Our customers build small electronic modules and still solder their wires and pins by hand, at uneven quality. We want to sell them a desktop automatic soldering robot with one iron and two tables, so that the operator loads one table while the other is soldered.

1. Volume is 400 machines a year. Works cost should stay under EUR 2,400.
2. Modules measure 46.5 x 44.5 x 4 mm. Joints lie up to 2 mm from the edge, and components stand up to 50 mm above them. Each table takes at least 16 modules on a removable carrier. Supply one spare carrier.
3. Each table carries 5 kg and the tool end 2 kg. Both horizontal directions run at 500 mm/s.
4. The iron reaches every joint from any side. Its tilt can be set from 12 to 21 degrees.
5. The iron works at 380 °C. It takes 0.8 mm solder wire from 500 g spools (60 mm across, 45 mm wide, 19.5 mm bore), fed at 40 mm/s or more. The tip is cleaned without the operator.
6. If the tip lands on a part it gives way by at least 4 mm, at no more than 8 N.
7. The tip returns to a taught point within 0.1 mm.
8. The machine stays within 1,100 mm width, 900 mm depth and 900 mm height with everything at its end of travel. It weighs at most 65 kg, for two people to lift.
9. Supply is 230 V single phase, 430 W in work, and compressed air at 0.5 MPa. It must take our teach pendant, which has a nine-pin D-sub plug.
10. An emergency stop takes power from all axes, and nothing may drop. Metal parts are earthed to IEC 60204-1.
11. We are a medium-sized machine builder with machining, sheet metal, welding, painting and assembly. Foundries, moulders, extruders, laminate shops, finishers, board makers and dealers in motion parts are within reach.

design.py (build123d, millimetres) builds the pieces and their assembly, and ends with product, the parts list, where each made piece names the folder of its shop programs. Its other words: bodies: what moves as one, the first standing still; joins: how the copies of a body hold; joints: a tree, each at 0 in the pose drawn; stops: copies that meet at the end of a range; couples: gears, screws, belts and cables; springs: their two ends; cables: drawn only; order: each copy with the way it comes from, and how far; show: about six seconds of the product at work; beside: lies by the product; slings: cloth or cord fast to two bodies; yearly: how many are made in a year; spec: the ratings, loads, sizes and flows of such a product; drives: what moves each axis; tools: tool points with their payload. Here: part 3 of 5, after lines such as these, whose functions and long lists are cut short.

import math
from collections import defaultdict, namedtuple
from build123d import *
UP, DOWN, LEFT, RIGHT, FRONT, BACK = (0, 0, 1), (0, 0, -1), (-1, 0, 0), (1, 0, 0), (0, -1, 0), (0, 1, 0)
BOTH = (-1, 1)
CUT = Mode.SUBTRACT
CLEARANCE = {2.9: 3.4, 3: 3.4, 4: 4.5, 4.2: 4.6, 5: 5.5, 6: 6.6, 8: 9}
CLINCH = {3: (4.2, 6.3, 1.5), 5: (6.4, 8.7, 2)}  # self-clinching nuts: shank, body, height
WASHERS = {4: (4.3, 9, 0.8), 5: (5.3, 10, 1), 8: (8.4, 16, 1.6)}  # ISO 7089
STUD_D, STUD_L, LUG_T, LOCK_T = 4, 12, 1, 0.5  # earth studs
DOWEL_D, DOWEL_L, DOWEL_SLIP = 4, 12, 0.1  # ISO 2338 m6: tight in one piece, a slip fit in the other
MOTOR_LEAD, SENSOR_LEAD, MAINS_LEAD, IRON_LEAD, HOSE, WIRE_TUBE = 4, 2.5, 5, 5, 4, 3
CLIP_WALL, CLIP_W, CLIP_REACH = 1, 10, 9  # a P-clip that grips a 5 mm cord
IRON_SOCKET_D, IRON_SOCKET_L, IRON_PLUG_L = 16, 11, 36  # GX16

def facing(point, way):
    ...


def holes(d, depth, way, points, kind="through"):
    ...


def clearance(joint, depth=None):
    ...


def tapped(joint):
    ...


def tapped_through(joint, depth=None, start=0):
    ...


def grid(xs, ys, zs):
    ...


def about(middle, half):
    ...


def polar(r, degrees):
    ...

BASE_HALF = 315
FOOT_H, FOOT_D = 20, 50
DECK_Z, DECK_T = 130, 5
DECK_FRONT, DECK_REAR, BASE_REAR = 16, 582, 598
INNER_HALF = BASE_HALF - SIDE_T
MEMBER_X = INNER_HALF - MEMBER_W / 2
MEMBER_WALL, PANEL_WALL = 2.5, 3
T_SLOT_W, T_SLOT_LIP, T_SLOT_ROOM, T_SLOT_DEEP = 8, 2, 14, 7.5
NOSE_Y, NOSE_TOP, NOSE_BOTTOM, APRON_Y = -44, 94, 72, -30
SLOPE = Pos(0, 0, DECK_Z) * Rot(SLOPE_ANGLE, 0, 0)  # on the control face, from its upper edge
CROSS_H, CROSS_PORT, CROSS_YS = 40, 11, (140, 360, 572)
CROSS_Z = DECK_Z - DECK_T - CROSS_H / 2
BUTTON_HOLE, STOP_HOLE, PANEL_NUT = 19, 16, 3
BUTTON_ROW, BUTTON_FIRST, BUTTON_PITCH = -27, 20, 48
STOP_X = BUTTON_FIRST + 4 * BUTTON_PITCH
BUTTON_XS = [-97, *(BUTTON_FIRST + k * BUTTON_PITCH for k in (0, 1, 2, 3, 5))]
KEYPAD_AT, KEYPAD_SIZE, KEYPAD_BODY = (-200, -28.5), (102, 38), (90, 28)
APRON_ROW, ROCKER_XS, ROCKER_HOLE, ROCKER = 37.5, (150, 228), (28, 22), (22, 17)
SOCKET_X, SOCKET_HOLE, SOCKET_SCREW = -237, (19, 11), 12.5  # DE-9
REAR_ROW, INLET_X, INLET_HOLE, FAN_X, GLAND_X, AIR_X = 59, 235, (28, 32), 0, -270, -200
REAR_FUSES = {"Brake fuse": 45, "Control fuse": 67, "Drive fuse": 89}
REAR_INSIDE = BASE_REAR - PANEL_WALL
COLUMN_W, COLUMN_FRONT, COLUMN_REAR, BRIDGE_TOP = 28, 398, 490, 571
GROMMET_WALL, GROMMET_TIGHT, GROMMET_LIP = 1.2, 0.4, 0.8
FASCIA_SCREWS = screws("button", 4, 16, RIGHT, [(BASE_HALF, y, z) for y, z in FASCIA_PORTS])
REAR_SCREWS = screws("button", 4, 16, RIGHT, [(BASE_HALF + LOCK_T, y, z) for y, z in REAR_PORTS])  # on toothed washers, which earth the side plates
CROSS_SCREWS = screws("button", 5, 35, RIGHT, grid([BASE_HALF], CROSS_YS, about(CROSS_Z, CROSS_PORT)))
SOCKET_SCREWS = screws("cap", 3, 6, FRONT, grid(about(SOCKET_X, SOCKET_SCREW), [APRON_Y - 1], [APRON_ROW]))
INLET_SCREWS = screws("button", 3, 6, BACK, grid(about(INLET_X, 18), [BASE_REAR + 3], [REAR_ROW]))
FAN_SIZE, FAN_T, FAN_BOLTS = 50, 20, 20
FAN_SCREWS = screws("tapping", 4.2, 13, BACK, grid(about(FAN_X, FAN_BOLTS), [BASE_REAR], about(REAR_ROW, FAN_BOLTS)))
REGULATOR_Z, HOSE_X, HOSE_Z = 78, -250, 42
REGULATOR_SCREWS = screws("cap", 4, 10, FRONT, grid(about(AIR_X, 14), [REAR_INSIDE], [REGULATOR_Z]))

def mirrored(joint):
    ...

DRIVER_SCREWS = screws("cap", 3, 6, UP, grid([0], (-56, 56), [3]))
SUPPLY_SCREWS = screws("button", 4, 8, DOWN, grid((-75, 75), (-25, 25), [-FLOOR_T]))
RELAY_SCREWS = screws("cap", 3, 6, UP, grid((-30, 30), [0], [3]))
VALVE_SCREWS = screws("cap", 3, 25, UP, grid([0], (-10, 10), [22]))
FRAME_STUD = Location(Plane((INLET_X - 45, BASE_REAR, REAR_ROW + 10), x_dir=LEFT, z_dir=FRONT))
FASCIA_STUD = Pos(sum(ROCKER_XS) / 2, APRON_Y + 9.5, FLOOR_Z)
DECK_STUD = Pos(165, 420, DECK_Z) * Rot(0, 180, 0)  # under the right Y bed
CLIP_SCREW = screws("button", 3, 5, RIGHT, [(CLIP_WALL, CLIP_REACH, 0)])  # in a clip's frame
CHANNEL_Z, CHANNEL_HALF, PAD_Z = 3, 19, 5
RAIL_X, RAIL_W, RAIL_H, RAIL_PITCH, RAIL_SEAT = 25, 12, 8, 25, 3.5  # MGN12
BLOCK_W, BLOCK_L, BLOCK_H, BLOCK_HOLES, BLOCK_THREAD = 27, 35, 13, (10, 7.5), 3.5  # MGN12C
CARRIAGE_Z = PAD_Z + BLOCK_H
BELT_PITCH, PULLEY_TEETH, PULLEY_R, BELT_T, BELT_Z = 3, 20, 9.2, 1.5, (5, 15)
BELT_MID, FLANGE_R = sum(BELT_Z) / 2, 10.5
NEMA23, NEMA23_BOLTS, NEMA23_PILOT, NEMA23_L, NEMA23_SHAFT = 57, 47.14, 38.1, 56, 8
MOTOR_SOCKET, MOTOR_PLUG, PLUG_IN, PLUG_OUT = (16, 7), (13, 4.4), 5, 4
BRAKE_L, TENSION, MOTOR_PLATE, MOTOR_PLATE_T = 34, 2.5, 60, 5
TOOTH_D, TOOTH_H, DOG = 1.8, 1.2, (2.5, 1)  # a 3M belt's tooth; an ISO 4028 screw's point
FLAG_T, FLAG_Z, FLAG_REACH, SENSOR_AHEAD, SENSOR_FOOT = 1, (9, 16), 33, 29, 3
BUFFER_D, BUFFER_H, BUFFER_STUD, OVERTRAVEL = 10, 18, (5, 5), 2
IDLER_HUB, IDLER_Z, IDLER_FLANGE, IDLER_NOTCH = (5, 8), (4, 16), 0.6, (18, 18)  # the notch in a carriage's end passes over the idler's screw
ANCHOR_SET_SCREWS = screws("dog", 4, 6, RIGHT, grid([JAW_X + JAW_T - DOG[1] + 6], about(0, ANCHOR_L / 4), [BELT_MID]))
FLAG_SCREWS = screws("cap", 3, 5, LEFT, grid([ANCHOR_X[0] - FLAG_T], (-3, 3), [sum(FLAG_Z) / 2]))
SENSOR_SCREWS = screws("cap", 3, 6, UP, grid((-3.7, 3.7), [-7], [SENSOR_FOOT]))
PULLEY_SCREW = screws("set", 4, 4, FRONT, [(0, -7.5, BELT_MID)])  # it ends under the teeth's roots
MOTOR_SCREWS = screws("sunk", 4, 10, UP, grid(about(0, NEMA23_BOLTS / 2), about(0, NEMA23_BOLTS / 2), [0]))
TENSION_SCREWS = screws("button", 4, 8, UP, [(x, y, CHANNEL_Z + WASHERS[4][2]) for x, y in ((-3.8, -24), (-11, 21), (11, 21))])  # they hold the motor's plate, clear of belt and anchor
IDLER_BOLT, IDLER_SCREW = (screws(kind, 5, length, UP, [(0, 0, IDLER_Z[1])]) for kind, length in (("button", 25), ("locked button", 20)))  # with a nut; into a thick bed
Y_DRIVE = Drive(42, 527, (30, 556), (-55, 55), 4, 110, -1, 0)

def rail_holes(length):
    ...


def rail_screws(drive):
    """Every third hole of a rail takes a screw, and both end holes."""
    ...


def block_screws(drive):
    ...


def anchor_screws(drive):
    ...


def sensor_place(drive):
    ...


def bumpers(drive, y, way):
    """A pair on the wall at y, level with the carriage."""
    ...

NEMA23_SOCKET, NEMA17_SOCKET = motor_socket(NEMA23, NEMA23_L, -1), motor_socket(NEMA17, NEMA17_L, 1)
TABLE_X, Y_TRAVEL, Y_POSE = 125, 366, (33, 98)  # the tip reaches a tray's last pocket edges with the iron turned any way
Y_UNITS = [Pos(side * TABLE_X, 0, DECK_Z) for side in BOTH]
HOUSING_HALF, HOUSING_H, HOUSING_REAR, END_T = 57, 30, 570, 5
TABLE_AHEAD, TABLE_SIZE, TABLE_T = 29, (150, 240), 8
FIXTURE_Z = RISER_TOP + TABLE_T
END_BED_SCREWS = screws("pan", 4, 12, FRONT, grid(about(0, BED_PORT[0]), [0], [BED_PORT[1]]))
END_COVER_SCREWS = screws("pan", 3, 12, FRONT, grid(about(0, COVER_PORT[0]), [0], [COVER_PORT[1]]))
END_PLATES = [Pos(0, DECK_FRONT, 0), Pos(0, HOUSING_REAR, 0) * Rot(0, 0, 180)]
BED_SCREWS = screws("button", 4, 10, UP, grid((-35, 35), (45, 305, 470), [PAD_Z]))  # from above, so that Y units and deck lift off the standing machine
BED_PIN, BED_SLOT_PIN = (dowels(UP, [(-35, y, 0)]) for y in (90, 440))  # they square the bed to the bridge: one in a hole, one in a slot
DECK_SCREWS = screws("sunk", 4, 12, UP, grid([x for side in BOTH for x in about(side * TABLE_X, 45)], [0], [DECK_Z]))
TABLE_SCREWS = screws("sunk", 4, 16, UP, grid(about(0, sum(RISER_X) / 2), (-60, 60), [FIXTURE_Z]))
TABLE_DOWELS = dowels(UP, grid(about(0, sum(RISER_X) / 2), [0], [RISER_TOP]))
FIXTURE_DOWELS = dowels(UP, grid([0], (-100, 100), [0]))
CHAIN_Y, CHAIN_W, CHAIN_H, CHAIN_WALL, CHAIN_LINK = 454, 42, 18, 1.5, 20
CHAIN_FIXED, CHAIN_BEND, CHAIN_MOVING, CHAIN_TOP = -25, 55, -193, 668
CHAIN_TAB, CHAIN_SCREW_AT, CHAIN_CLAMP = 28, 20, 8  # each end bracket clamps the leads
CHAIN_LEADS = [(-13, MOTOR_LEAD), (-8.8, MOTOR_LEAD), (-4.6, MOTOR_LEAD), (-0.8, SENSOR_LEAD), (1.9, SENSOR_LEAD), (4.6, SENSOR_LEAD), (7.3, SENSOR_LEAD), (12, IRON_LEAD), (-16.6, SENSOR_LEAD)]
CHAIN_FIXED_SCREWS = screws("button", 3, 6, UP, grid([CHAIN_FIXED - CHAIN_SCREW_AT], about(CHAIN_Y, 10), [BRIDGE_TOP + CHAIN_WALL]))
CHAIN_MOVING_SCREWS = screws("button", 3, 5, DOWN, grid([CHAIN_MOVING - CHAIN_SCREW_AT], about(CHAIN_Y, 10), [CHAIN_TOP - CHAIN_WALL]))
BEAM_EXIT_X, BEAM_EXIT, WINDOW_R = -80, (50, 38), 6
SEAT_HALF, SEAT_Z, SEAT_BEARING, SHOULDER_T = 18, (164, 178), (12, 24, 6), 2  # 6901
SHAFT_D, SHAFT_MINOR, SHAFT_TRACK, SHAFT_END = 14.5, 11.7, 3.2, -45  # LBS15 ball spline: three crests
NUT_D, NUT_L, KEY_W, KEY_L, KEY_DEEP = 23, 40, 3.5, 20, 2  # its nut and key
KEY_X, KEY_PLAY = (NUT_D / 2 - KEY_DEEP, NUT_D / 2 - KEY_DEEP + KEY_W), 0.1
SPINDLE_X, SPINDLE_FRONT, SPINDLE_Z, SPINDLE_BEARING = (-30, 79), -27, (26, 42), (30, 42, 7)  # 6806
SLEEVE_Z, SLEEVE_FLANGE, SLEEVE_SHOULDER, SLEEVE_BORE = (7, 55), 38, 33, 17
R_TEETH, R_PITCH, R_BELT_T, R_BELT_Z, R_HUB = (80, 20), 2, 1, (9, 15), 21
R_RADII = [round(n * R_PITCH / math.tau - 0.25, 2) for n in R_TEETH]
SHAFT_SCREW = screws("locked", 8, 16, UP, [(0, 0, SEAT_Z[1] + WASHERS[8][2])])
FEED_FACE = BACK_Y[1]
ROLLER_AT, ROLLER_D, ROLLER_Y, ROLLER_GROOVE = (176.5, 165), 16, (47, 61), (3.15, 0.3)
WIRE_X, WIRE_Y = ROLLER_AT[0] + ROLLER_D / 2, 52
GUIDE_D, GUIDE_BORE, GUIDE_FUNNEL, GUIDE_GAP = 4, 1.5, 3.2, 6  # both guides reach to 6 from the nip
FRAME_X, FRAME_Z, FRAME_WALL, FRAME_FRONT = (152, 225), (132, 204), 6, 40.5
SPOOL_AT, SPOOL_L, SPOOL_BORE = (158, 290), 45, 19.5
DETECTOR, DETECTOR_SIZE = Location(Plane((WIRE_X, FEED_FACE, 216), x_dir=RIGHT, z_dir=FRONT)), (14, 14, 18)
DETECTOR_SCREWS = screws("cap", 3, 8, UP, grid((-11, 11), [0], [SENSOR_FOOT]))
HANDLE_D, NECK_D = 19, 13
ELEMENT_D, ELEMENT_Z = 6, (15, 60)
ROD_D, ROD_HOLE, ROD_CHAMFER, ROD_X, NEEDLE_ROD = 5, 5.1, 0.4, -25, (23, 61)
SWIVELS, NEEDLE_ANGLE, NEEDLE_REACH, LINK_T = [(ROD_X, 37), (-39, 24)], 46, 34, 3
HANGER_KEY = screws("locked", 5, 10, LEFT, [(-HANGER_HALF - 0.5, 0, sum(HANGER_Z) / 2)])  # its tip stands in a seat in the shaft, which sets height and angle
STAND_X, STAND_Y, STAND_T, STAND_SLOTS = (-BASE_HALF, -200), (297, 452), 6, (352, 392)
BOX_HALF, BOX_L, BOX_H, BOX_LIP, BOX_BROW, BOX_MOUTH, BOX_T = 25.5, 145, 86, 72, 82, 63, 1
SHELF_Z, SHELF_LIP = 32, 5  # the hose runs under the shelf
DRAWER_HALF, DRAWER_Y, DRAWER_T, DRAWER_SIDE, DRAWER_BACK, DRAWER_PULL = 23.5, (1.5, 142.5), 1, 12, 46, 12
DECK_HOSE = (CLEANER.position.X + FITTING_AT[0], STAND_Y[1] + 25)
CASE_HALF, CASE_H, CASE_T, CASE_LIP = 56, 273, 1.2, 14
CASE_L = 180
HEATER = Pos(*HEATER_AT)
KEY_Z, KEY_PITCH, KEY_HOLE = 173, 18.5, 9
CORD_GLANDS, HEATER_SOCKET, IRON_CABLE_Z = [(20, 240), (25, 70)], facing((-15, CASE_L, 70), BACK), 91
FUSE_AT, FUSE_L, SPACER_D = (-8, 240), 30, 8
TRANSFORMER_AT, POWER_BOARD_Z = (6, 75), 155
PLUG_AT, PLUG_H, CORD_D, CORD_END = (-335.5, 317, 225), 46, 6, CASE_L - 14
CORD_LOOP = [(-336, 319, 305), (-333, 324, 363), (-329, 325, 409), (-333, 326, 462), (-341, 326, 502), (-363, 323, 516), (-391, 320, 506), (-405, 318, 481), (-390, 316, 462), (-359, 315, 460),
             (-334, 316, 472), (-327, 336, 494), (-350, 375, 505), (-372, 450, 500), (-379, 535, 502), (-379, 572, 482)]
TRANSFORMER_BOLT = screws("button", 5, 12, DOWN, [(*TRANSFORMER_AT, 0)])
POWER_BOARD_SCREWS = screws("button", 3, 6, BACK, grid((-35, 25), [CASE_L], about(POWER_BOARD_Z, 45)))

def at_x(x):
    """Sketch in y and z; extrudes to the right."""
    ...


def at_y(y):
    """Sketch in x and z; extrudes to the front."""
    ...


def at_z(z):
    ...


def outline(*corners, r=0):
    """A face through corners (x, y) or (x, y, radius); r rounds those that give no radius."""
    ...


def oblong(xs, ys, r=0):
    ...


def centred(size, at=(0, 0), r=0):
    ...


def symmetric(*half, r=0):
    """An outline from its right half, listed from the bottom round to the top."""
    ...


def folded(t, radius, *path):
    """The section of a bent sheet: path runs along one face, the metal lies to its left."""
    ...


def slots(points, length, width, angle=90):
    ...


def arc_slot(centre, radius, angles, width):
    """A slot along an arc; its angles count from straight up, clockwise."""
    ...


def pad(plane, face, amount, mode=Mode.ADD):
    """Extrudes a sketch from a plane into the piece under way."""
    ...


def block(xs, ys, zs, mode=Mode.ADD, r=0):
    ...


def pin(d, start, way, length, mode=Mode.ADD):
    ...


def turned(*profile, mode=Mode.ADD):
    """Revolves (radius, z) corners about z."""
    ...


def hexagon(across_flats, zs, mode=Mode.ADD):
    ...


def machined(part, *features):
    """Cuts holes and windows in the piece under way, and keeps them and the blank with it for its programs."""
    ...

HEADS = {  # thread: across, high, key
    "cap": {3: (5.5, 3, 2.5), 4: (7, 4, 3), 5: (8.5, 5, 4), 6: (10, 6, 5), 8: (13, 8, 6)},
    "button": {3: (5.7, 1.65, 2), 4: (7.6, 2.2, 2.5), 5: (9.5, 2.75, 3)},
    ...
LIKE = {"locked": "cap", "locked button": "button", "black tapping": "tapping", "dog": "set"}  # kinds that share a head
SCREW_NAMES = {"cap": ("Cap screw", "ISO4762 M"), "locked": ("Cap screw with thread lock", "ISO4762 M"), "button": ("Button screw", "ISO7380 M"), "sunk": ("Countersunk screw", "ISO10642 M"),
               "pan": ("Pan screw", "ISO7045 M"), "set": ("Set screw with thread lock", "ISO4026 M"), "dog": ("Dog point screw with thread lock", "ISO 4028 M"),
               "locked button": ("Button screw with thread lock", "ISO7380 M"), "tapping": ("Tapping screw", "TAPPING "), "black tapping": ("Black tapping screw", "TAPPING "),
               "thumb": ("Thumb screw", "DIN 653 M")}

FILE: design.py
def make_screw(kind, d, length):
    form = LIKE.get(kind, kind)
    across, high, key = HEADS[form][d]
    r, rim = d / 2, across / 2
    cap, pan = ([(r, 0), (rim, 0), (rim, wall * high), (top * rim, high)] for wall, top in ((0.9, 0.9), (0.5, 0.6)))
    button = [(r, 0), (rim, 0), (rim, 0.3 * high), (0.7 * rim, 0.8 * high), (0.45 * rim, high)]
    tip = [(DOG[0] / 2, -length), (DOG[0] / 2, DOG[1] - length), (r, DOG[1] - length)] if kind == "dog" else [(0.76 * r, -length), (r, 0.24 * r - length)]
    head = {"cap": cap, "button": button, "sunk": [(r, r - rim), (rim, 0)], "set": [(r, 0)], "pan": pan, "tapping": pan}[form]
    with BuildPart() as part:
        turned((0, -length), *tip, *head, (0, high))
        if form in ("pan", "tapping"):
            for size in ((key, 0.7), (0.7, key)):
                pad(at_z(high - 1.4), centred(size), 2, CUT)
        else:
            hexagon(key, (high - 0.5 * d, high), CUT)
    return part.part


def make_thumb_screw(d, length, point=None):
    """With a flat knurled head, DIN 653; a point (across, long) may follow the thread."""
    r, high = d / 2, 0.8 * d
    end = [(0, -length - point[1]), (point[0] / 2, -length - point[1]), (point[0] / 2, -length), (r, -length)] if point else [(0, -length), (0.76 * r, -length), (r, 0.24 * r - length)]
    with BuildPart() as part:
        turned(*end, (r, 0), (0, 0))
        toothed(2 * d, 24, 0.2 * d, (0, high))
    return part.part


def make_shoulder_screw(d, shoulder, thread):
    """Its thread is one size under its shoulder, which stands on z = 0."""
    r, rim, top = d / 2 - 0.01, d / 2 + 2, shoulder + d / 2 + 1.5
    with BuildPart() as part:
        turned((0, -thread), (d / 2 - 0.5, -thread), (d / 2 - 0.5, 0), (r, 0), (r, shoulder), (rim, shoulder), (rim, top - 0.4), (rim - 0.4, top), (0, top))
        hexagon(d / 2, (top - 2, top), CUT)
    return part.part


def make_dowel():
    with BuildPart() as part:
        Cylinder(DOWEL_D / 2, DOWEL_L, align=(Align.CENTER, Align.CENTER, Align.MIN))
        chamfer(part.edges().filter_by(GeomType.CIRCLE), 0.4)
    return part.part


def make_nut(d, across_flats, height):
    with BuildPart() as part:
        hexagon(across_flats, (0, height))
        pin(d, (0, 0, 0), UP, height, CUT)
    return part.part


def make_lock_nut():
    """ISO 7040 M5, with its nylon collar."""
    with BuildPart() as part:
        hexagon(8, (0, 4.7))
        turned((0, 4.7), (3.75, 4.7), (3.2, 6.2), (0, 6.2))
        pin(IDLER_BOLT.d, (0, 0, 0), UP, 6.2, CUT)
    return part.part


def make_ring(bore, outside, height):
    with BuildPart() as part:
        turned((bore / 2, 0), (outside / 2, 0), (outside / 2, height), (bore / 2, height))
    return part.part


def make_grommet(hole, length, lips=BOTH):
    """Lines a cable's hole; a lip is left off where another piece lies on the wall."""
    bore, r = hole / 2 - GROMMET_WALL, (hole + GROMMET_TIGHT) / 2
    with BuildPart() as part:
        turned((bore, 0), (r, 0), (r, length), (bore, length))
        for side in lips:
            z = length * (side > 0)
            turned((bore, z), (hole / 2 + GROMMET_LIP, z), (hole / 2, z + side), (bore, z + side))
    return part.part


def make_edging(size, wall, lips=BOTH, half=False):
    """Rubber strip on the edge of a cables' window; half of it lines a notch."""
    grown = lambda by: centred((size[0] + 2 * by, size[1] + 2 * by), r=WINDOW_R + by)
    with BuildPart() as part:
        pad(Plane.XY, grown(0), wall)
        for side in lips:
            pad(at_z(wall if side > 0 else -1), grown(GROMMET_LIP), 1)
        pad(at_z(-1), grown(-GROMMET_WALL), wall + 2, CUT)
        if half:
            block(about(0, size[0]), (-size[1], 0), (-1, wall + 1), CUT)
    return part.part


def make_wire_guide():
    """Its collar lies on the frame, and its nose ends just above the nip."""
    r, bore, nose = GUIDE_D / 2 + 0.04, GUIDE_BORE / 2, ROLLER_AT[1] + GUIDE_GAP - FRAME_Z[1]
    with BuildPart() as part:
        turned((bore, nose), (r - 0.2, nose), (r - 0.2, -FRAME_WALL), (r, -FRAME_WALL), (r, 0), (r + 1, 0), (r + 1, 1), (GUIDE_FUNNEL / 2, 1), (bore, -1))
    return part.part


def make_wire_detector():
    """An inductive ring: the wire runs through its funnelled bore, however it leaves the spool."""
    (width, height, depth), wire = DETECTOR_SIZE, FEED_FACE - WIRE_Y
    with BuildPart() as part:
        pad(Plane.XY, centred((width, height), r=1), depth)
        pad(Plane.XY, centred((width + 16, height), r=2), SENSOR_FOOT)
        with Locations(Pos(0, 0, wire) * Rot(-90, 0, 0)):
            add(Solid.revolve(Plane.XZ * outline((0, -height / 2), (1, -height / 2), (1, height / 2 - 4, 4), (4, height / 2), (0, height / 2)), 360, Axis.Z), mode=CUT)
        machined(part, clearance(DETECTOR_SCREWS))
    return part.part


def make_iron_socket():
    """GX16, five pins: flange on z = 0, with a key in its mouth."""
    r = IRON_SOCKET_D / 2
    with BuildPart() as part:
        turned((0, -IRON_SOCKET_L), (r, -IRON_SOCKET_L), (r, 0), (9.5, 0), (9.5, 1.5), (r, 1.5), (r, 7.5), (6, 7.5), (6, 1.5), (0, 1.5))
        block((-0.9, 0.9), (5, 6.5), (1.5, 7.5))
    return part.part


def make_iron_plug():
    """Its ring nut screws on the socket, and its tail clamps the cord."""
    r = IRON_SOCKET_D / 2
    with BuildPart() as part:
        turned((0, 2), (5.9, 2), (5.9, 7.5), (r, 7.5), (r, 2), (9.5, 2), (9.5, 12), (7.5, 12), (7.5, 26, 2), (5.5, 29), (5.5, IRON_PLUG_L), (0, IRON_PLUG_L))
        block((-1, 1), (4.9, 6.5), (2, 7.5), CUT)
    return part.part


def make_stud():
    """Self-clinching, flush with the sheet."""
    r = STUD_D / 2
    with BuildPart() as part:
        turned((0, 0), (r, 0), (r, STUD_L - 0.5), (r - 0.5, STUD_L), (0, STUD_L))
    return part.part


def make_fuse_holder():
    with BuildPart() as part:
        turned((0, -FUSE_L), (5, -FUSE_L), (5, -10), (6, -10), (6, 0), (7.5, 0), (7.5, 2), (6, 2), (6, 10, 1), (0, 10))
    return part.part


def make_knurled_nut():
    with BuildPart() as part:
        turned((3, 0), (6, 0), (6, 7.8), (12, 7.8), (12, 13.8), (3, 13.8))
    return part.part


def make_clinch_nut(d):
    shank, body, height = CLINCH[d]
    with BuildPart() as part:
        turned((d / 2, -0.9), (shank / 2, -0.9), (shank / 2, 0), (body / 2, 0), (body / 2, height), (d / 2, height))
    return part.part


def make_t_nut():
    """For an 8 mm slot; z = 0 lies under the slot's lips."""
    with BuildPart() as part:
        block((-6.7, 6.7), (-8, 8), (-4.5, 0))
        block((-3.9, 3.9), (-8, 8), (0, 1.5))
        machined(part, holes(5, 6, UP, [(0, 0, 1.5)], "tap"))
    return part.part


def race(bearing):
    return bearing[0] / 2 + 0.16 * (bearing[1] - bearing[0])


def make_inner_ring(bearing):
    return make_ring(bearing[0], 2 * race(bearing), bearing[2])


def make_outer_ring(bearing):
    """With its balls and shields."""
    inside, r, width = race(bearing) + 0.03, bearing[1] / 2, bearing[2]
    land = r - 0.16 * (bearing[1] - bearing[0])
    with BuildPart() as part:
        turned((inside, 0.3), (land, 0.3), (land, 0), (r, 0), (r, width), (land, width), (land, width - 0.3), (inside, width - 0.3))
    return part.part


def rail_section(play=0):
    half = RAIL_W / 2 + play
    return symmetric((half, -play), (half, 4 + play), (half - 1, 4.8 + play), (half - 1, 5.6 - play), (half, 6.4 - play), (half, RAIL_H + play))


def make_rail(length):
    with BuildPart() as part:
        pad(at_y(length), rail_section(), length)
        points = grid([0], rail_holes(length), [RAIL_H])
        machined(part, holes(6, RAIL_H - RAIL_SEAT, UP, points), holes(3.5, RAIL_H, UP, points))
    return part.part


def make_rail_block():
    with BuildPart() as part:
        block(about(0, BLOCK_W / 2), about(0, 11), (3, BLOCK_H))
        block(about(0, BLOCK_W / 2 - 0.3), about(0, BLOCK_L / 2), (3.2, BLOCK_H - 0.4))
        pad(at_y(BLOCK_L / 2), rail_section(0.02), BLOCK_L, CUT)
        machined(part, holes(3, BLOCK_THREAD, UP, grid(about(0, BLOCK_HOLES[0]), about(0, BLOCK_HOLES[1]), [BLOCK_H]), "tap"))
    return part.part


def plug_section(more=0):
    """A motor's plug, with the rib that keys it."""
    x, y = (size / 2 + more for size in MOTOR_PLUG)
    return symmetric((x, -y), (x, y), (1.5 + more, y), (1.5 + more, y + 0.6))


def make_stepper(size, length, bolts, thread, pilot, shaft, socket, brake=0):
    """The case, with its face on z = 0: end caps, the stack between them, and the leads' socket."""
    half, corner, bolt, mouth = size / 2, 0.12 * size, bolts / 2, Plane(socket)
    cut_square = lambda half, corner: symmetric((half - corner, -half), (half, corner - half), (half, half - corner), (half - corner, half))
    with BuildPart() as part:
        pad(at_z(-5), centred((size, size), r=0.07 * size), 5)
        pad(at_z(-length), cut_square(half - 0.3, 1.6 * corner), length - 5)
        pad(at_z(-length), cut_square(half, 1.5 * corner), 10)
        pin(pilot, (0, 0, 0), UP, 1.6)
        if brake:
            pin(size - 3, (0, 0, -length), DOWN, brake)
        pad(mouth.offset(-PLUG_IN - 2), centred(MOTOR_SOCKET), PLUG_IN + 2)
        pad(mouth.offset(-PLUG_IN), plug_section(), PLUG_IN, CUT)
        pin(0.64 * size + 0.6, (0, 0, -11.5), DOWN, length - 23, CUT)
        pin(shaft + 0.04, (0, 0, 2), DOWN, length - 2, CUT)
        machined(part, holes(thread, 5.5, UP, grid((-bolt, bolt), (-bolt, bolt), [0]), "tap"))
    return part.part


def make_motor_plug():
    with BuildPart() as part:
        pad(at_z(-PLUG_IN), plug_section(0.01), PLUG_IN + PLUG_OUT)
    return part.part


def make_rotor(size, length, shaft, reach):
    """The shaft has a flat toward -y."""
    with BuildPart() as part:
        pin(shaft, (0, 0, reach), DOWN, reach + length - 4.1)
        pin(0.64 * size, (0, 0, -11.6), DOWN, length - 23.2)
        block((-shaft, shaft), (-shaft, 0.5 - shaft / 2), (3, reach), CUT)
    return part.part


def toothed(r, teeth, groove, zs):
    with BuildSketch() as wheel:
        Circle(r)
        with PolarLocations(r - 0.2 * groove, teeth):
            Circle(groove / 2, mode=CUT)
    pad(at_z(zs[0]), wheel.sketch, zs[1] - zs[0])


def make_pulley():
    with BuildPart() as part:
        toothed(PULLEY_R, PULLEY_TEETH, 1.8, (BELT_Z[0] - 0.5, BELT_Z[1] + 0.5))
        pin(2 * FLANGE_R, (0, 0, BELT_Z[0] - 0.5), DOWN, 1.5)
        pin(2 * FLANGE_R, (0, 0, BELT_Z[1] + 0.5), UP, 1.5)
        pin(NEMA23_SHAFT, (0, 0, 0), UP, 20, CUT)
        machined(part, tapped_through(PULLEY_SCREW, 5, -2))
    return part.part


def make_idler():
    """Toothed like the pulley; it runs on two small bearings, whose inner rings and spacer are the hub."""
    low, high = BELT_Z[0] - 0.2, BELT_Z[1] + 0.2
    with BuildPart() as part:
        toothed(PULLEY_R, PULLEY_TEETH, TOOTH_D, (low, high))
        pin(2 * FLANGE_R, (0, 0, low), DOWN, IDLER_FLANGE)
        pin(2 * FLANGE_R, (0, 0, high), UP, IDLER_FLANGE)
        pin(IDLER_HUB[1] + 0.06, (0, 0, 0), UP, CARRIAGE_Z, CUT)
    return part.part


def make_idler_hub():
    (bore, outside), (low, high) = IDLER_HUB, IDLER_Z
    with BuildPart() as part:
        turned((bore / 2, low), (outside / 2, low), (outside / 2, high), (bore / 2, high))
    return part.part


def make_r_pulley(which, bore, hub_d, screw):
    r, (low, high) = R_RADII[which], R_BELT_Z
    with BuildPart() as part:
        toothed(r, R_TEETH[which], 1.1, (low - 0.5, high + 0.5))
        pin(2 * r + 4, (0, 0, low - 0.5), DOWN, 1.5)
        pin(2 * r + 4, (0, 0, high + 0.5), UP, 1.5)
        pin(hub_d, (0, 0, high + 2), UP, SPINDLE_Z[0] - high - 3 - 2 * which)
        if not which:
            pin(SLEEVE_SHOULDER, (0, 0, SPINDLE_Z[0] + SHOULDER_T), DOWN, SHOULDER_T + 1)
        pin(bore, (0, 0, 0), UP, SPINDLE_Z[1], CUT)
        machined(part, tapped_through(screw, screw.length + 1, -2))
    return part.part


def make_belt(distance, radii, thick, zs):
    lean = math.degrees(math.asin((radii[0] - radii[1]) / distance))

    def loop(more):
        near, far = (polar(r + more, lean) for r in radii)
        with BuildSketch() as sketch:
            with BuildLine():
                ThreePointArc((-near[0], near[1]), (0, -radii[0] - more), near)
                Line(near, (far[0], distance + far[1]))
                ThreePointArc((far[0], distance + far[1]), (0, distance + radii[1] + more), (-far[0], distance + far[1]))
                Line((-far[0], distance + far[1]), (-near[0], near[1]))
            make_face()
        return sketch.sketch

    with BuildPart() as part:
        pad(at_z(zs[0]), loop(thick), zs[1] - zs[0])
        pad(at_z(zs[0]), loop(0), zs[1] - zs[0], CUT)
    return part.part


def make_axis_belt(drive):
    return make_belt(drive.motor - drive.idler, (PULLEY_R, PULLEY_R), BELT_T, BELT_Z)


def make_photo_sensor():
    with BuildPart() as part:
        block((-6.7, 6.7), (-3, 3), (0, 12))
        block((-3, 3), (-3, 3), (5.5, 12), CUT)
        block((-6.7, 6.7), (-11, -3), (0, SENSOR_FOOT))
        machined(part, clearance(SENSOR_SCREWS))
    return part.part


def make_buffer():
    """A steel pin in a urethane sleeve."""
    r, length = BUFFER_STUD[0] / 2, BUFFER_STUD[1]
    with BuildPart() as part:
        turned((0, 0.3 - length), (r, 0.3 - length), (r, 0), (BUFFER_D / 2, 0), (BUFFER_D / 2, BUFFER_H, 0.5), (0, BUFFER_H))
        hexagon(3, (BUFFER_H - 3, BUFFER_H), CUT)
    return part.part


def spline_grooves(play):
    """Three wide grooves, each with a ball track at both ends; a crest points to -x."""
    with BuildSketch() as grooves:
        for middle in (90, 210, 330):
            add(arc_slot((0, 0), (SHAFT_MINOR + SHAFT_TRACK) / 2, about(middle, 22), SHAFT_TRACK - 2 * play))
    return grooves.sketch


def key_shape():
    return slots([(0, SLEEVE_Z[1] - NUT_L / 2)], KEY_L - KEY_W, KEY_W)


def make_spline_shaft():
    r, journal, key = SHAFT_D / 2, SEAT_BEARING[0] / 2, HANGER_KEY.seats[0].position
    with BuildPart() as part:
        turned((0, SHAFT_END), (r - 0.8, SHAFT_END), (r, SHAFT_END + 0.8), (r, SEAT_Z[0] + SHOULDER_T), (journal, SEAT_Z[0] + SHOULDER_T), (journal, SEAT_Z[1] - 0.8), (journal - 0.5, SEAT_Z[1] - 0.3), (0, SEAT_Z[1] - 0.3))
        pad(at_z(SHAFT_END), spline_grooves(0), SEAT_Z[0] + SHOULDER_T - SHAFT_END, CUT)
        pin(HANGER_KEY.d + 0.05, key, RIGHT, HANGER_KEY.length, CUT)
        machined(part, tapped(SHAFT_SCREW))
    return part.part


def make_spline_nut():
    low = SLEEVE_Z[1] - NUT_L
    with BuildPart() as part:
        turned((SHAFT_D / 2 + 0.1, low), (NUT_D / 2, low), (NUT_D / 2, SLEEVE_Z[1]), (SHAFT_D / 2 + 0.1, SLEEVE_Z[1]))
        pad(at_z(low), spline_grooves(0.02), NUT_L)
        pin(SEAT_BEARING[0] + 0.1, (0, 0, low), UP, NUT_L, CUT)
        pad(at_x(KEY_X[0]), key_shape(), KEY_W, CUT)
    return part.part


def make_spline_key():
    with BuildPart() as part:
        pad(at_x(KEY_X[0]), key_shape(), KEY_W)
    return part.part


def make_drag_chain():
    """A band of links with 1.5 mm walls; each end bracket has a tab for its screws and a clamp that grips the leads."""
    t, mid = CHAIN_WALL, (BRIDGE_TOP + CHAIN_TOP) / 2
    r = (CHAIN_TOP - BRIDGE_TOP - CHAIN_H) / 2
    band = lambda inset: folded(CHAIN_H - 2 * inset, r - CHAIN_H / 2 + inset - 0.01, (CHAIN_FIXED, BRIDGE_TOP + inset), (CHAIN_BEND + r + CHAIN_H / 2 - inset, BRIDGE_TOP + inset),
                                (CHAIN_BEND + r + CHAIN_H / 2 - inset, CHAIN_TOP - inset), (CHAIN_MOVING, CHAIN_TOP - inset))
    joints = [Pos(x, mid - r) for x in range(CHAIN_FIXED + CHAIN_LINK, CHAIN_BEND + 1, CHAIN_LINK)] + [Pos(x, mid + r) for x in range(CHAIN_MOVING + CHAIN_LINK, CHAIN_BEND + 1, CHAIN_LINK)]
    joints += [Pos(CHAIN_BEND, mid) * Rot(0, 0, angle) * Pos(0, -r) for angle in range(30, 180, 30)]
    with BuildPart() as part:
        pad(at_y(CHAIN_Y + CHAIN_W / 2), band(0), CHAIN_W)
        pad(at_y(CHAIN_Y + CHAIN_W / 2 - t), band(t), CHAIN_W - 2 * t, CUT)
        with BuildSketch(at_y(CHAIN_Y + CHAIN_W / 2)):
            with Locations(*joints):
                for side in BOTH:
                    add(outline((-5, side * 10), (0, side * 3), (5, side * 10)))
        extrude(amount=CHAIN_W, mode=CUT)
        block((CHAIN_FIXED - CHAIN_TAB, CHAIN_FIXED), about(CHAIN_Y, CHAIN_W / 2), (BRIDGE_TOP, BRIDGE_TOP + t))
        block((CHAIN_MOVING - CHAIN_TAB, CHAIN_MOVING), about(CHAIN_Y, CHAIN_W / 2), (CHAIN_TOP - t, CHAIN_TOP))
        for x, z in ((CHAIN_FIXED, mid - r), (CHAIN_MOVING, mid + r)):
            with BuildSketch(at_x(x - CHAIN_CLAMP)):
                add(centred((CHAIN_W, CHAIN_H), (CHAIN_Y, z)))
                add(oblong([CHAIN_Y + end(CHAIN_LEADS)[0] for end in (min, max)], about(z, 0.5)), mode=CUT)
                for y, d in CHAIN_LEADS:
                    with Locations((CHAIN_Y + y, z)):
                        Circle(d / 2, mode=CUT)
            extrude(amount=CHAIN_CLAMP)
        machined(part, clearance(CHAIN_FIXED_SCREWS), clearance(CHAIN_MOVING_SCREWS))
    return part.part


def make_cable_clip():
    """Lies on a wall at x = 0; the cord runs along z."""
    r = IRON_LEAD / 2
    with BuildPart() as part:
        with BuildSketch(at_z(-CLIP_W / 2)):
            with Locations((r + CLIP_WALL, 0)):
                Circle(r + CLIP_WALL)
                Circle(r - 0.1, mode=CUT)
            add(oblong((0, CLIP_WALL), (0, CLIP_REACH + 5)))
        extrude(amount=CLIP_W)
        machined(part, clearance(CLIP_SCREW))
    return part.part


def make_iron_handle():
    """A thin-walled tube; its nose holds the element and takes the sleeve nut."""
    with BuildPart() as part:
        turned((0, 42), (6, 42), (6, 50), (NECK_D / 2, 50), (NECK_D / 2, 70), (NECK_D / 2 - 0.6, 70.5), (NECK_D / 2, 71), (NECK_D / 2, 76), (HANDLE_D / 2, 77), (HANDLE_D / 2, 154, 2),
               (6.5, 158), (5, 158), (5, 162), (0, 162))
        turned((0, 42), (ELEMENT_D / 2, 42), (ELEMENT_D / 2, 50.5), (5.3, 50.5), (5.3, 78), (8.5, 78), (8.5, 152), (2.6, 155), (2.6, 162), (0, 162), mode=CUT)
    return part.part


def make_iron_element():
    """The heater with its thermocouple, inside the tip."""
    with BuildPart() as part:
        pin(ELEMENT_D, (0, 0, ELEMENT_Z[0]), UP, ELEMENT_Z[1] - ELEMENT_Z[0])
    return part.part


def make_iron_tip():
    with BuildPart() as part:
        turned((0, 0), (0.8, 0), (3, 7), (3, 11), (4.4, 11), (4.4, 42), (3.03, 42), (3.03, 14.9), (0, 14.9))
    return part.part


def make_sleeve_nut():
    with BuildPart() as part:
        hexagon(15, (37, 49.5))
        turned((0, 10), (4.6, 10), (5.25, 11), (5.25, 37), (0, 37))
        turned((0, 9), (3.1, 9), (3.1, 11), (4.5, 11), (4.5, 41), (6, 41), (6, 50), (0, 50), mode=CUT)
    return part.part


def make_needle():
    """Its upper end grips the wire tube."""
    r, end = ROD_D / 2, -NEEDLE_REACH
    with BuildPart() as part:
        turned((0.6, end), (0.85, end), (0.85, end + 18), (r, end + 21), (r, 11), (1.5, 11), (1.5, 4), (0.6, 4))
    return part.part


def make_tube_fitting():
    """M6; its funnelled nose reaches up to the nip, and its foot grips the tube."""
    r, bore, nose = GUIDE_D / 2, GUIDE_BORE / 2, ROLLER_AT[1] - GUIDE_GAP - FRAME_Z[0]
    with BuildPart() as part:
        hexagon(9, (-5, 0))
        turned((0, -15), (4, -15), (4, -5), (3, -5), (3, FRAME_WALL), (r, FRAME_WALL), (r, nose), (0, nose))
        turned((0, -15), (WIRE_TUBE / 2, -15), (WIRE_TUBE / 2, -3), (bore, -3), (bore, nose - 4), (GUIDE_FUNNEL / 2, nose), (0, nose), mode=CUT)
    return part.part


def make_spool():
    r = SPOOL_BORE / 2
    with BuildPart() as part:
        turned((r, 0), (30, 0), (30, 2), (26, 2), (26, SPOOL_L - 2), (30, SPOOL_L - 2), (30, SPOOL_L), (r, SPOOL_L))
    return part.part


def make_push_button():
    r = BUTTON_HOLE / 2
    with BuildPart() as part:
        turned((0, -30), (7, -30), (7, -20), (r, -20), (r, 0), (11, 0), (11, 0.6), (8.6, 2), (7.4, 2), (7.4, 1), (6.8, 1), (6.8, 2.2), (0, 2.2))
    return part.part


def make_stop_switch():
    r = STOP_HOLE / 2
    with BuildPart() as part:
        turned((0, -34), (7.5, -34), (7.5, -16), (r, -16), (r, 1), (10, 1), (10, 6), (0, 6))
    return part.part


def make_stop_mushroom():
    with BuildPart() as part:
        turned((0, 6), (8, 6), (8, 9), (13.5, 9), (13.5, 16, 2), (7, 18.5, 8), (0, 18.5))
        with BuildSketch(at_z(9)):
            with PolarLocations(14.2, 16):
                Circle(1.3)
        extrude(amount=10, mode=CUT)
    return part.part


KEYPAD_KEYS = [(x, -7.5) for x in (-41, -30.2, -19.4)] + [(1.5, 8), (1.5, -2), (14, 3), (14, -7.5), (26.5, 8), (26.5, -2), (39.5, 3), (39.5, -7.5)]
KEYPAD_DIGITS = (-30.2, 6.5)


def make_keypad():
    """The program selector: a self-adhesive membrane with eleven keys, and its board behind the panel."""
    with BuildPart() as part:
        pad(Plane.XY, centred(KEYPAD_SIZE, r=1), 1.2)
        pad(at_z(-14), centred((KEYPAD_BODY[0] - 1, KEYPAD_BODY[1] - 1), r=3.5), 14)
        with BuildSketch(at_z(1.2)):
            with Locations(*KEYPAD_KEYS):
                RectangleRounded(9, 7.6, 1.5)
            with Locations((39.5, 11.5)):
                Circle(1.2)
        extrude(amount=1.5)
        pad(at_z(0.2), centred((30, 12), KEYPAD_DIGITS), 1, CUT)
    return part.part


def make_keypad_display():
    with BuildPart() as part:
        pad(at_z(0.2), centred((30, 12), KEYPAD_DIGITS), 1)
        with BuildSketch(at_z(1.2)):
            with Locations(*((KEYPAD_DIGITS[0] + 9.6 * k, KEYPAD_DIGITS[1]) for k in (-1, 0, 1))):
                Rectangle(6, 10)
                with GridLocations(1, 4.4, 1, 2):
                    Rectangle(3.6, 3.2, mode=CUT)
        extrude(amount=0.3)
    return part.part


def make_snap_in(hole, wall, rim, depth, pocket):
    """A housing that snaps into a panel: bezel on z = 0, two barbs behind the wall, and a pocket for its rocker or glass."""
    with BuildPart() as part:
        pad(Plane.XY, centred((hole[0] + rim[0], hole[1] + rim[1]), r=1), 2)
        pad(at_z(-depth), centred((hole[0] - 0.2, hole[1] - 0.2), r=2), depth)
        pad(at_y(3), symmetric((hole[0] / 2 - 0.1, -wall - 6), (hole[0] / 2 + 0.4, -wall - 0.6), (hole[0] / 2 + 0.4, -wall)), 6)
        pad(at_z(-2), centred(pocket), 4, CUT)
    return part.part


def make_rocker(size):
    x = size[0] / 2
    with BuildPart() as part:
        pad(at_y(size[1] / 2), outline((-x, -2), (x, -2), (x, 2.4), (0, 3.2, 10), (-x, 7, 0.5)), size[1])
    return part.part


def make_plain_block(size, zs):
    with BuildPart() as part:
        pad(at_z(zs[0]), centred(size), zs[1] - zs[0])
    return part.part


def make_heater_key():
    with BuildPart() as part:
        turned((0, -12), (KEY_HOLE / 2, -12), (KEY_HOLE / 2, 0), (5.6, 0), (5.6, 1.6, 1), (0, 2))
    return part.part


def make_pendant_socket():
    with BuildPart() as part:
        pad(Plane.XY, centred((31, 12.5), r=1), 1)
        pad(at_z(-10), centred((SOCKET_HOLE[0] - 0.4, SOCKET_HOLE[1] - 0.4), r=1.6), 10)
        pad(at_z(1), symmetric((7.2, -4), (8.4, 4), r=2), 6)
        machined(part, holes(CLEARANCE[3], 1, UP, grid(about(0, SOCKET_SCREW), [0], [1])))
    return part.part


def make_pendant_plug():
    with BuildPart() as part:
        pad(at_y(7.5), symmetric((16, 1.2), (16, 30, 2), (7, 42, 2), (5, 42)), 15)
        pin(9, (0, 0, 42), UP, 10)
        pad(at_z(1), symmetric((7.18, -3.98), (8.38, 3.98), r=2), 6, CUT)
        for x in about(0, SOCKET_SCREW):
            pin(6, (x, 0, 1), UP, 3.5, CUT)
    return part.part


def make_mains_inlet():
    """IEC C14, with a fuse drawer."""
    with BuildPart() as part:
        pad(Plane.XY, centred((44, INLET_HOLE[1] + 3), r=4), 3)
        pad(at_z(-24), centred((INLET_HOLE[0] - 0.4, INLET_HOLE[1] - 0.4), r=2.2), 24)
        pad(at_z(-13), symmetric((12, -4, 2), (12, 7), (7, 12)), 16, CUT)
        for x, y in ((-7, 2), (0, 6), (7, 2)):
            block(about(x, 1), about(y, 2), (-13, 0))
        machined(part, holes(CLEARANCE[3], 3, UP, grid((-18, 18), [0], [3])))
    return part.part


def make_fan():
    with BuildPart() as part:
        with BuildSketch():
            RectangleRounded(FAN_SIZE, FAN_SIZE, 4)
            Circle(23.5, mode=CUT)
            Circle(12)
            with PolarLocations(17.5, 7):
                Rectangle(14, 4, rotation=15)
        extrude(amount=FAN_T)
        machined(part, holes(3.3, FAN_T, UP, grid(about(0, FAN_BOLTS), about(0, FAN_BOLTS), [FAN_T])))
    return part.part


def make_gland():
    with BuildPart() as part:
        hexagon(15, (0, 3.5))
        turned((0, -8), (6, -8), (6, 5.5), (8.3, 5.5), (8.3, 17), (6, 22), (0, 22))
        pin(CORD_D, (0, 0, -8), UP, 30, CUT)
    return part.part


def make_regulator():
    """Filter and regulator with its bowl, knob and gauge; its back lies on y = 0."""
    with BuildPart() as part:
        block((-20, 20), (0, 40), (-15, 15), r=3)
        pin(30, (0, 20, 15), UP, 20)
        pin(34, (0, 20, -15), DOWN, 55)
        pin(30, (0, 40, 0), BACK, 16)
        pin(12, (-32, 20, 0), RIGHT, 64)
        machined(part, tapped(REGULATOR_SCREWS.at(Pos(-AIR_X, -BASE_REAR, -REGULATOR_Z))))
    return part.part


def make_valve():
    with BuildPart() as part:
        block((-9, 9), (-20, 20), (0, 22))
        block((-11, 11), (20, 48), (0, 30), r=2)
        pin(9, (-18, 0, 11), RIGHT, 36)
        machined(part, clearance(VALVE_SCREWS))
    return part.part


def make_supply():
    with BuildPart() as part:
        block((-107.5, 107.5), (-57.5, 57.5), (0, 30))
        block((92, 107.5), (-50, 50), (14, 30), CUT)
        pin(52, (-55, 0, 29), UP, 1, CUT)
        machined(part, tapped(SUPPLY_SCREWS))
    return part.part


def make_driver():
    """DM542, 118 x 75.5 x 34: a plate with mounting ears, the case on it, and two rows of terminals toward +x."""
    with BuildPart() as part:
        block((-40.5, 35), (-59, 59), (0, 3))
        block((-40.5, 22), (-51, 51), (3, 34))
        for ys in ((-45, -12), (5, 45)):
            block((22, 35), ys, (3, 18))
        machined(part, clearance(DRIVER_SCREWS))
    return part.part


def make_relay():
    with BuildPart() as part:
        block((-35, 35), (-12, 12), (0, 3))
        block((-25, 25), (-17, 17), (0, 36), r=1)
        machined(part, clearance(RELAY_SCREWS))
    return part.part

def make_terminal_block():
    """Two rails of eight screw terminals, from which each driver has its own lead."""
    with BuildPart() as part:
        block((-35, 35), (-10, 10), (0, 3))
        block((-25, 25), (-10, 10), (0, 18), r=1)
        machined(part, clearance(RELAY_SCREWS))
    return part.part


def make_ring_terminal():
    with BuildPart() as part:
        turned((2.15, 0), (4.5, 0), (4.5, 1), (2.15, 1))
        block((-1.8, 1.8), (4, 14), (0, 1))
        block((-1.8, 1.8), (8, 14), (1, 3.6))
    return part.part


def make_foot():
    with BuildPart() as part:
        turned((0, -FOOT_H), (FOOT_D / 2, -FOOT_H, 2), (FOOT_D / 2 - 3, 0, 1), (4, 0), (4, 12), (0, 12))
    return part.part


def make_heater_foot():
    with BuildPart() as part:
        turned((0, -6), (5, -6), (6, 0), (0, 0))
    return part.part


def make_transformer():
    """A potted toroid with a tapped centre."""
    with BuildPart() as part:
        turned((0, 0), (45, 0, 8), (45, 48, 8), (18, 48, 4), (18, 40), (0, 40))
        machined(part, tapped(TRANSFORMER_BOLT.at(Pos(*TRANSFORMER_AT, CASE_T).inverse())))
    return part.part


def make_power_board():
    """The heater's regulator on its carrier, with a finned sink; its back lies on y = 0."""
    with BuildPart() as part:
        block((-40, 30), (-10, 0), (-50, 50))
        for k in range(6):
            block(about(-25 + 8 * k, 1), (-34, -10), (-10, 35))
        pin(18, (-5, -10, -30), FRONT, 26)
        machined(part, tapped(POWER_BOARD_SCREWS.at(Pos(0, CASE_T - CASE_L, -POWER_BOARD_Z))))
    return part.part


def make_mains_cord():
    """Its moulded plug (GB 1002, three flat pins) hangs before the column; the cord is looped over the case and enters at the back."""
    x, z = CORD_GLANDS[0]
    top, outside, end = Vector(PLUG_AT) + (0, 0, PLUG_H), *((HEATER * Pos(x, y, z)).position for y in (CASE_L + 24, CORD_END))
    with BuildPart() as part:
        with BuildLine() as path:
            Spline(top, *CORD_LOOP, outside, tangents=(UP, FRONT))
            Line(outside, end)
        with BuildSketch(Plane(top)):
            Circle(CORD_D / 2)
        sweep(path=path.line)
        with Locations(PLUG_AT):
            add(Solid.revolve(Plane.XZ * outline((0, 0), (17, 0, 1), (17, 11, 2), (8, 19, 4), (6, PLUG_H - 3), (7, PLUG_H - 2), (7, PLUG_H), (0, PLUG_H)), 360, Axis.Z))
            with Locations(*(Pos(x, y, -8) * Rot(0, 0, angle) for x, y, angle in ((-7.9, -4, 60), (7.9, -4, -60), (0, 8, 90)))):
                Box(6.3, 1.5, 16)
    return part.part


def make_throttle():
    """An elbow speed controller: its M5 stud points along +z from z = 0, the hose goes in from +x."""
    with BuildPart() as part:
        turned((0, -28), (2.5, -28), (2.5, -24), (1.5, -24), (1.5, -19), (4, -19), (4, -15), (5, -15), (5, -3), (4, -3), (4, 0), (2.5, 0), (2.5, 4), (0, 4))
        pin(9.5, (0, 0, -9), RIGHT, 13)
        pin(2, (0, 0, 4), DOWN, 14, CUT)
        pin(4, (0, 0, -9), RIGHT, 13, CUT)
    return part.part


def make_release_ring():
    with BuildPart() as part:
        pin(10.5, (13, 0, -9), RIGHT, 4)
        pin(4.1, (13, 0, -9), RIGHT, 4, CUT)
    return part.part


def make_bulkhead():
    """A push-in bulkhead union for 4 mm hose, M10."""
    with BuildPart() as part:
        hexagon(13, (0, 4))
        turned((0, -12), (5, -12), (5, 0), (4.5, 4), (4.5, 10), (0, 10))
        pin(4.1, (0, 0, -12), UP, 22, CUT)
    return part.part


def make_steel_wool():
    with BuildPart() as part:
        block((-21, 21), (BOX_MOUTH + 5, BOX_MOUTH + 45), (SHELF_Z + DRAWER_T, SHELF_Z + 25), r=6)
    return part.part


# ================================================================ where each copy stands, and the order of assembly

PLACES, BODIES, JOINS, ORDER = defaultdict(list), defaultdict(list, frame=[]), [], []
HERE = Pos(0, 0, 0)


def xyz(point):
    return [round(v, 3) for v in Vector(point)]


def spot(frame, *point):
    return xyz((frame * Pos(*point)).position)


def heading(frame, way):
    return xyz((frame * Pos(*way)).position - frame.position)


def screw_name(joint):
    return f"{SCREW_NAMES[joint.kind][0]} {'M' * ('tapping' not in joint.kind)}{joint.d}x{joint.length}"


class Bench:
    """Assembly steps in one frame: those of the robot, or of a named group that is built aside."""

    def __init__(self, name=None, frame=HERE, body="frame"):
        self.name, self.frame, self.body, self.steps = name, frame, body, [] if name else ORDER

    def copy(self, piece, place, body=None):
        PLACES[piece].append(self.frame * place)
        label = f"{piece}-{len(PLACES[piece])}"
        BODIES[body or self.body].append(label)
        return label

    def step(self, labels, way, travel):
        """way is where it comes from, a list of moves from its place outward, or how a belt is put on."""
        if isinstance(way, str):
            how = {"in_place": way}
        elif isinstance(way, list):
            how = {"path": [heading(self.frame, move) for move in way]}
        else:
            how = {"from": heading(self.frame, way), "travel": travel} if self.steps else {}
        self.steps.append({"put": labels, **how})

    def put(self, piece, places=HERE, way=UP, travel=150, body=None, join=None):
        """Puts one copy or several alike; join is (the copy that holds them, how)."""
        labels = [self.copy(piece, place, body) for place in (places if isinstance(places, list) else [places])]
        self.step(labels, way, travel)
        JOINS.extend([label, *join] for label in labels if join)
        return labels if isinstance(places, list) else labels[0]

    def unit(self, parts, place=HERE, way=UP, travel=150):
        """Puts the parts of one bought unit: {piece: its body}."""
        labels = [self.copy(piece, place, body) for piece, body in parts.items()]
        self.step(labels, way, travel)
        return labels

    def bearing(self, number, place, way, inner, outer):
        rings = self.unit({f"Bearing {number} inner ring": inner[0], f"Bearing {number} outer ring": outer[0]}, place, way, 60)
        JOINS.extend([ring, seat, "press"] for ring, (_, seat) in zip(rings, (inner, outer)) if seat)
        return rings

    def screw(self, *joints, body=None, rise=8):
        for joint in joints:
            SCREWS[screw_name(joint)] = joint
            labels = self.put(screw_name(joint), joint.seats, tuple(Plane(joint.seats[0]).z_dir), joint.length + rise, body)
        return labels

    def dowel(self, joint, way, holder, body=None):
        self.put("Dowel", [seat * Pos(0, 0, -DOWEL_L / 2) for seat in joint.seats], way, 20, body, (holder, "press"))

    def clinch(self, joint, start, sheet, body=None):
        """Self-clinching nuts for these screws, on a face that lies start under their heads."""
        nuts = [seat * Pos(0, 0, -start) * Rot(180, 0, 0) for seat in joint.seats]
        self.put(f"Clinch nut M{joint.d}", nuts, tuple(Plane(nuts[0]).z_dir), 10, body, (sheet, "press"))

    def earth(self, place, thickness, sheet):
        """A stud of its own on bare metal, with toothed washer, ring terminal and nut."""
        inward = Plane(place).z_dir
        self.put("Earth stud", place, tuple(-inward), 15, join=(sheet, "press"))
        for piece, z in (("Toothed washer", 0), ("Earth terminal", LOCK_T), ("Nut M4", LOCK_T + LUG_T)):
            self.put(piece, place * Pos(0, 0, thickness + z), tuple(inward), 15)

    def washered(self, joint, washer, thickness):
        self.put(washer, [seat * Pos(0, 0, -thickness) for seat in joint.seats], tuple(Plane(joint.seats[0]).z_dir), 10)
        self.screw(joint)

    def motor(self, piece, rotor, place, socket, way=UP, travel=150):
        """A stepper, and the plug of its lead."""
        parts = self.unit({piece: None, f"{piece} rotor": rotor}, place, way, travel)
        self.put("Motor plug", place * socket, tuple(Plane(place * socket).z_dir), 8, join=(parts[0], "press"))  # a plug in its socket
        return parts

    def iron_socket(self, place, thickness):
        out = Plane(place).z_dir
        self.put("Iron socket", place, tuple(out), 20)
        self.put("Socket nut", place * Pos(0, 0, -thickness - PANEL_NUT), tuple(-out), 15)
        self.put("Iron plug", place, tuple(out), 15)

    def take(self, group, way=UP, travel=150):
        ORDER.append({"group": group.name, "steps": group.steps})
        self.step(["@" + group.name], way, travel)


def upcoming(piece):
    """The name of a piece's next copy."""
    return f"{piece}-{len(PLACES[piece]) + 1}"


SCREWS, AXES, BUFFERS = {}, {}, defaultdict(list)
BeltAxis = namedtuple("BeltAxis", "frame drive on moves motor pulley idler belt anchor")


def belt_axis(bench, name, drive, pose, moves, rail, motor="Axis motor"):
    """Rails, idler, motor, belt and home sensor on a bed; pose is where the anchor stands."""
    frame, fixed, rotor, idling = bench.frame, bench.body, f"{name} rotor", f"{name} idler"
    bench.put(rail, [Pos(side * RAIL_X, drive.rail[0], PAD_Z) for side in BOTH], UP, 40)
    bench.screw(rail_screws(drive))
    for block_y in sorted(drive.blocks, reverse=True):
        bench.put("Rail block", [Pos(side * RAIL_X, pose + block_y, PAD_Z) for side in BOTH], FRONT, 330, moves)

    axle = Pos(0, drive.idler, 0)
    bench.put("Washer M5", axle * Pos(0, 0, CHANNEL_Z), UP, 20)
    _, idler = bench.unit({"Idler hub": fixed, "Idler": idling}, axle, UP, 40)
    bench.screw((IDLER_SCREW if drive.bottom else IDLER_BOLT).at(axle))
    if not drive.bottom:
        bench.put("Lock nut M5", axle * Rot(180, 0, 0), DOWN, 80)

    power = Bench(f"{name} motor", frame * Pos(0, drive.motor, 0), fixed)
    stepper = power.motor(motor, rotor, Pos(0, 0, -MOTOR_PLATE_T), NEMA23_SOCKET)
    power.put("Motor plate", HERE, UP, 30)
    power.screw(MOTOR_SCREWS)
    pulley = power.put("Pulley", HERE, UP, 30, rotor)
    power.screw(PULLEY_SCREW, body=rotor)
    bench.take(power, DOWN, 100)
    bench.washered(TENSION_SCREWS.at(Pos(0, drive.motor, 0)), "Washer M4", WASHERS[4][2])

    bench.put("Photo sensor", sensor_place(drive), UP, 40)
    bench.screw(SENSOR_SCREWS.at(sensor_place(drive)))

    band, grip = Bench(f"{name} belt", frame, moves), Pos(0, pose, 0)
    belt = band.put(f"{name[0]} belt", Pos(0, drive.idler, 0), body=fixed)
    band.put("Belt jaw", grip, RIGHT, 20)
    anchor = band.put("Belt anchor", grip, UP, 30)
    band.screw(ANCHOR_SET_SCREWS.at(grip))
    band.put("Home flag", grip * Pos(0, 0, sum(FLAG_Z) / 2) * Rot(180 * (drive.toward > 0), 0, 0), LEFT, 5)
    band.screw(FLAG_SCREWS.at(grip))
    bench.take(band, UP, 40)
    AXES[name] = BeltAxis(frame, drive, fixed, moves, stepper, pulley, idler, belt, anchor)


def fit_fascia(robot):
    bench = Bench("fascia")
    fascia, face, back = bench.put("Fascia"), tuple(Plane(SLOPE).z_dir), tuple(-Plane(SLOPE).z_dir)
    bench.earth(FASCIA_STUD, PANEL_WALL, fascia)
    on_slope = lambda xs, z=0: [SLOPE * Pos(x, BUTTON_ROW, z) for x in xs]
    bench.put("Push button", on_slope(BUTTON_XS), face, 50)
    bench.put("Button nut", on_slope(BUTTON_XS, -PANEL_WALL - PANEL_NUT), back, 30)
    bench.put("Stop legend", on_slope([STOP_X]), face, 20)
    bench.unit({"Stop switch": None, "Stop mushroom": None}, *on_slope([STOP_X]), face, 50)
    bench.put("Stop nut", on_slope([STOP_X], -PANEL_WALL - PANEL_NUT), back, 34)
    keypad, _ = bench.unit({"Keypad": None, "Keypad display": None}, SLOPE * Pos(*KEYPAD_AT), face, 30)
    JOINS.append([keypad, fascia, "glue"])  # self-adhesive
    on_apron = lambda x: Location(Plane((x, APRON_Y, APRON_ROW), x_dir=RIGHT, z_dir=FRONT))
    for x, colour in zip(ROCKER_XS, ("Green", "Red")):
        JOINS.append([bench.unit({f"{colour} switch": None, f"{colour} rocker": None}, on_apron(x), FRONT, 50)[0], fascia, "snap"])
    socket = bench.put("Pendant socket", on_apron(SOCKET_X), FRONT, 40)
    bench.screw(SOCKET_SCREWS)
    robot.take(bench, FRONT, 100)
    return socket, on_apron(SOCKET_X)


def fit_rear_member(robot):
    bench = Bench("rear member")
    member = bench.put("Rear member")
    bench.earth(FRAME_STUD, PANEL_WALL, member)
    bench.put("Hose grommet", facing((HOSE_X, REAR_INSIDE, HOSE_Z), BACK), BACK, 20, join=(member, "press"))
    on_back = lambda x: Location(Plane((x, BASE_REAR, REAR_ROW), x_dir=LEFT, z_dir=BACK))
    bench.put("Mains inlet", on_back(INLET_X), BACK, 50)
    bench.screw(INLET_SCREWS)
    bench.put("Fan", facing((FAN_X, REAR_INSIDE, REAR_ROW), FRONT), FRONT, 50)
    bench.screw(FAN_SCREWS)
    bench.put("Cable gland", on_back(GLAND_X), BACK, 40)
    for fuse, x in REAR_FUSES.items():
        bench.put(fuse, on_back(x), BACK, 40)
    bench.put("Gland nut", [on_back(x) * Pos(0, 0, -PANEL_WALL - PANEL_NUT) for x in (GLAND_X, *REAR_FUSES.values())], FRONT, 35)
    bench.put("Air regulator", Pos(AIR_X, BASE_REAR, REGULATOR_Z), BACK, 50)
    bench.screw(REGULATOR_SCREWS)
    robot.take(bench, BACK, 100)


def fit_base(robot):
    robot.put("Side member", Pos(-MEMBER_X, 0, 0))
    robot.put("Cross member", [Pos(0, y, CROSS_Z) for y in CROSS_YS], RIGHT)
    robot.put("Side member", Pos(MEMBER_X, 0, 0), RIGHT)
    for y in reversed(STAND_SLOTS):
        robot.put("T-nut", Pos(-MEMBER_X, y, DECK_Z - T_SLOT_LIP), FRONT, 420)
    pendant = fit_fascia(robot)
    fit_rear_member(robot)
    for x, way, hand in ((-BASE_HALF, LEFT, mirrored), (INNER_HALF, RIGHT, lambda joint: joint)):
        robot.put("Side plate", Pos(x, 0, 0), way)
        robot.screw(*map(hand, (CROSS_SCREWS, FASCIA_SCREWS)))
        robot.washered(hand(REAR_SCREWS), "Toothed washer", LOCK_T)
    return pendant


def fit_deck(robot):
    """It goes on last of the base, when all is wired, and is the way in for service."""
    bench = Bench("deck")
    deck = bench.put("Deck")
    bench.earth(DECK_STUD, DECK_T, deck)
    bench.put("Deck grommet", [*(unit * Pos(0, sensor_place(Y_DRIVE).position.Y, -DECK_T) for unit in Y_UNITS), Pos(*DECK_HOSE, DECK_Z - DECK_T)], DOWN, 20, join=(deck, "press"))
    for joint in (BED_PIN, BED_SLOT_PIN):
        bench.dowel(joint.at(*Y_UNITS), UP, deck)
    robot.take(bench, UP, 50)
    robot.screw(DECK_SCREWS.at(*(Pos(0, y, 0) for y in CROSS_YS)))


def fit_table(robot, number):
    name, table, pose, unit = f"Y{number}", f"table {number}", Y_DRIVE.home + Y_POSE[number - 1], Y_UNITS[number - 1]
    bench, carriage = Bench(f"{name} unit", unit), Pos(0, pose, 0)
    bench.put("Y bed")
    belt_axis(bench, name, Y_DRIVE, pose, table, "Y rail")
    bench.dowel(TABLE_DOWELS.at(carriage), UP, bench.put("Y carriage", carriage, body=table), table)
    bench.screw(block_screws(Y_DRIVE).at(carriage), anchor_screws(Y_DRIVE).at(carriage), body=table)
    for place, way, side in zip(END_PLATES, (FRONT, BACK), ("front", "rear")):
        end = Bench(f"{name} {side} end", unit * place)
        plate = end.put("Y end plate")
        BUFFERS[name].append(end.put("Bumper", bumpers(Y_DRIVE, END_T, BACK), BACK, 10, join=(plate, "glue"))[0])  # self-adhesive
        bench.take(end, way, 30)
        bench.screw(END_BED_SCREWS.at(place))
    robot.take(bench)
    robot.screw(BED_SCREWS.at(unit), rise=2 * HOUSING_H)
    robot.put("Y cover", unit)
    robot.screw(*(END_COVER_SCREWS.at(unit * place) for place in END_PLATES))
    top = Bench(f"{name} table plate", unit * carriage * Pos(0, TABLE_AHEAD, FIXTURE_Z), table)
    top.dowel(FIXTURE_DOWELS, UP, top.put("Table plate"))
    robot.take(top, UP, 30)
    robot.screw(TABLE_SCREWS.at(unit * carriage), body=table)
    return top.frame
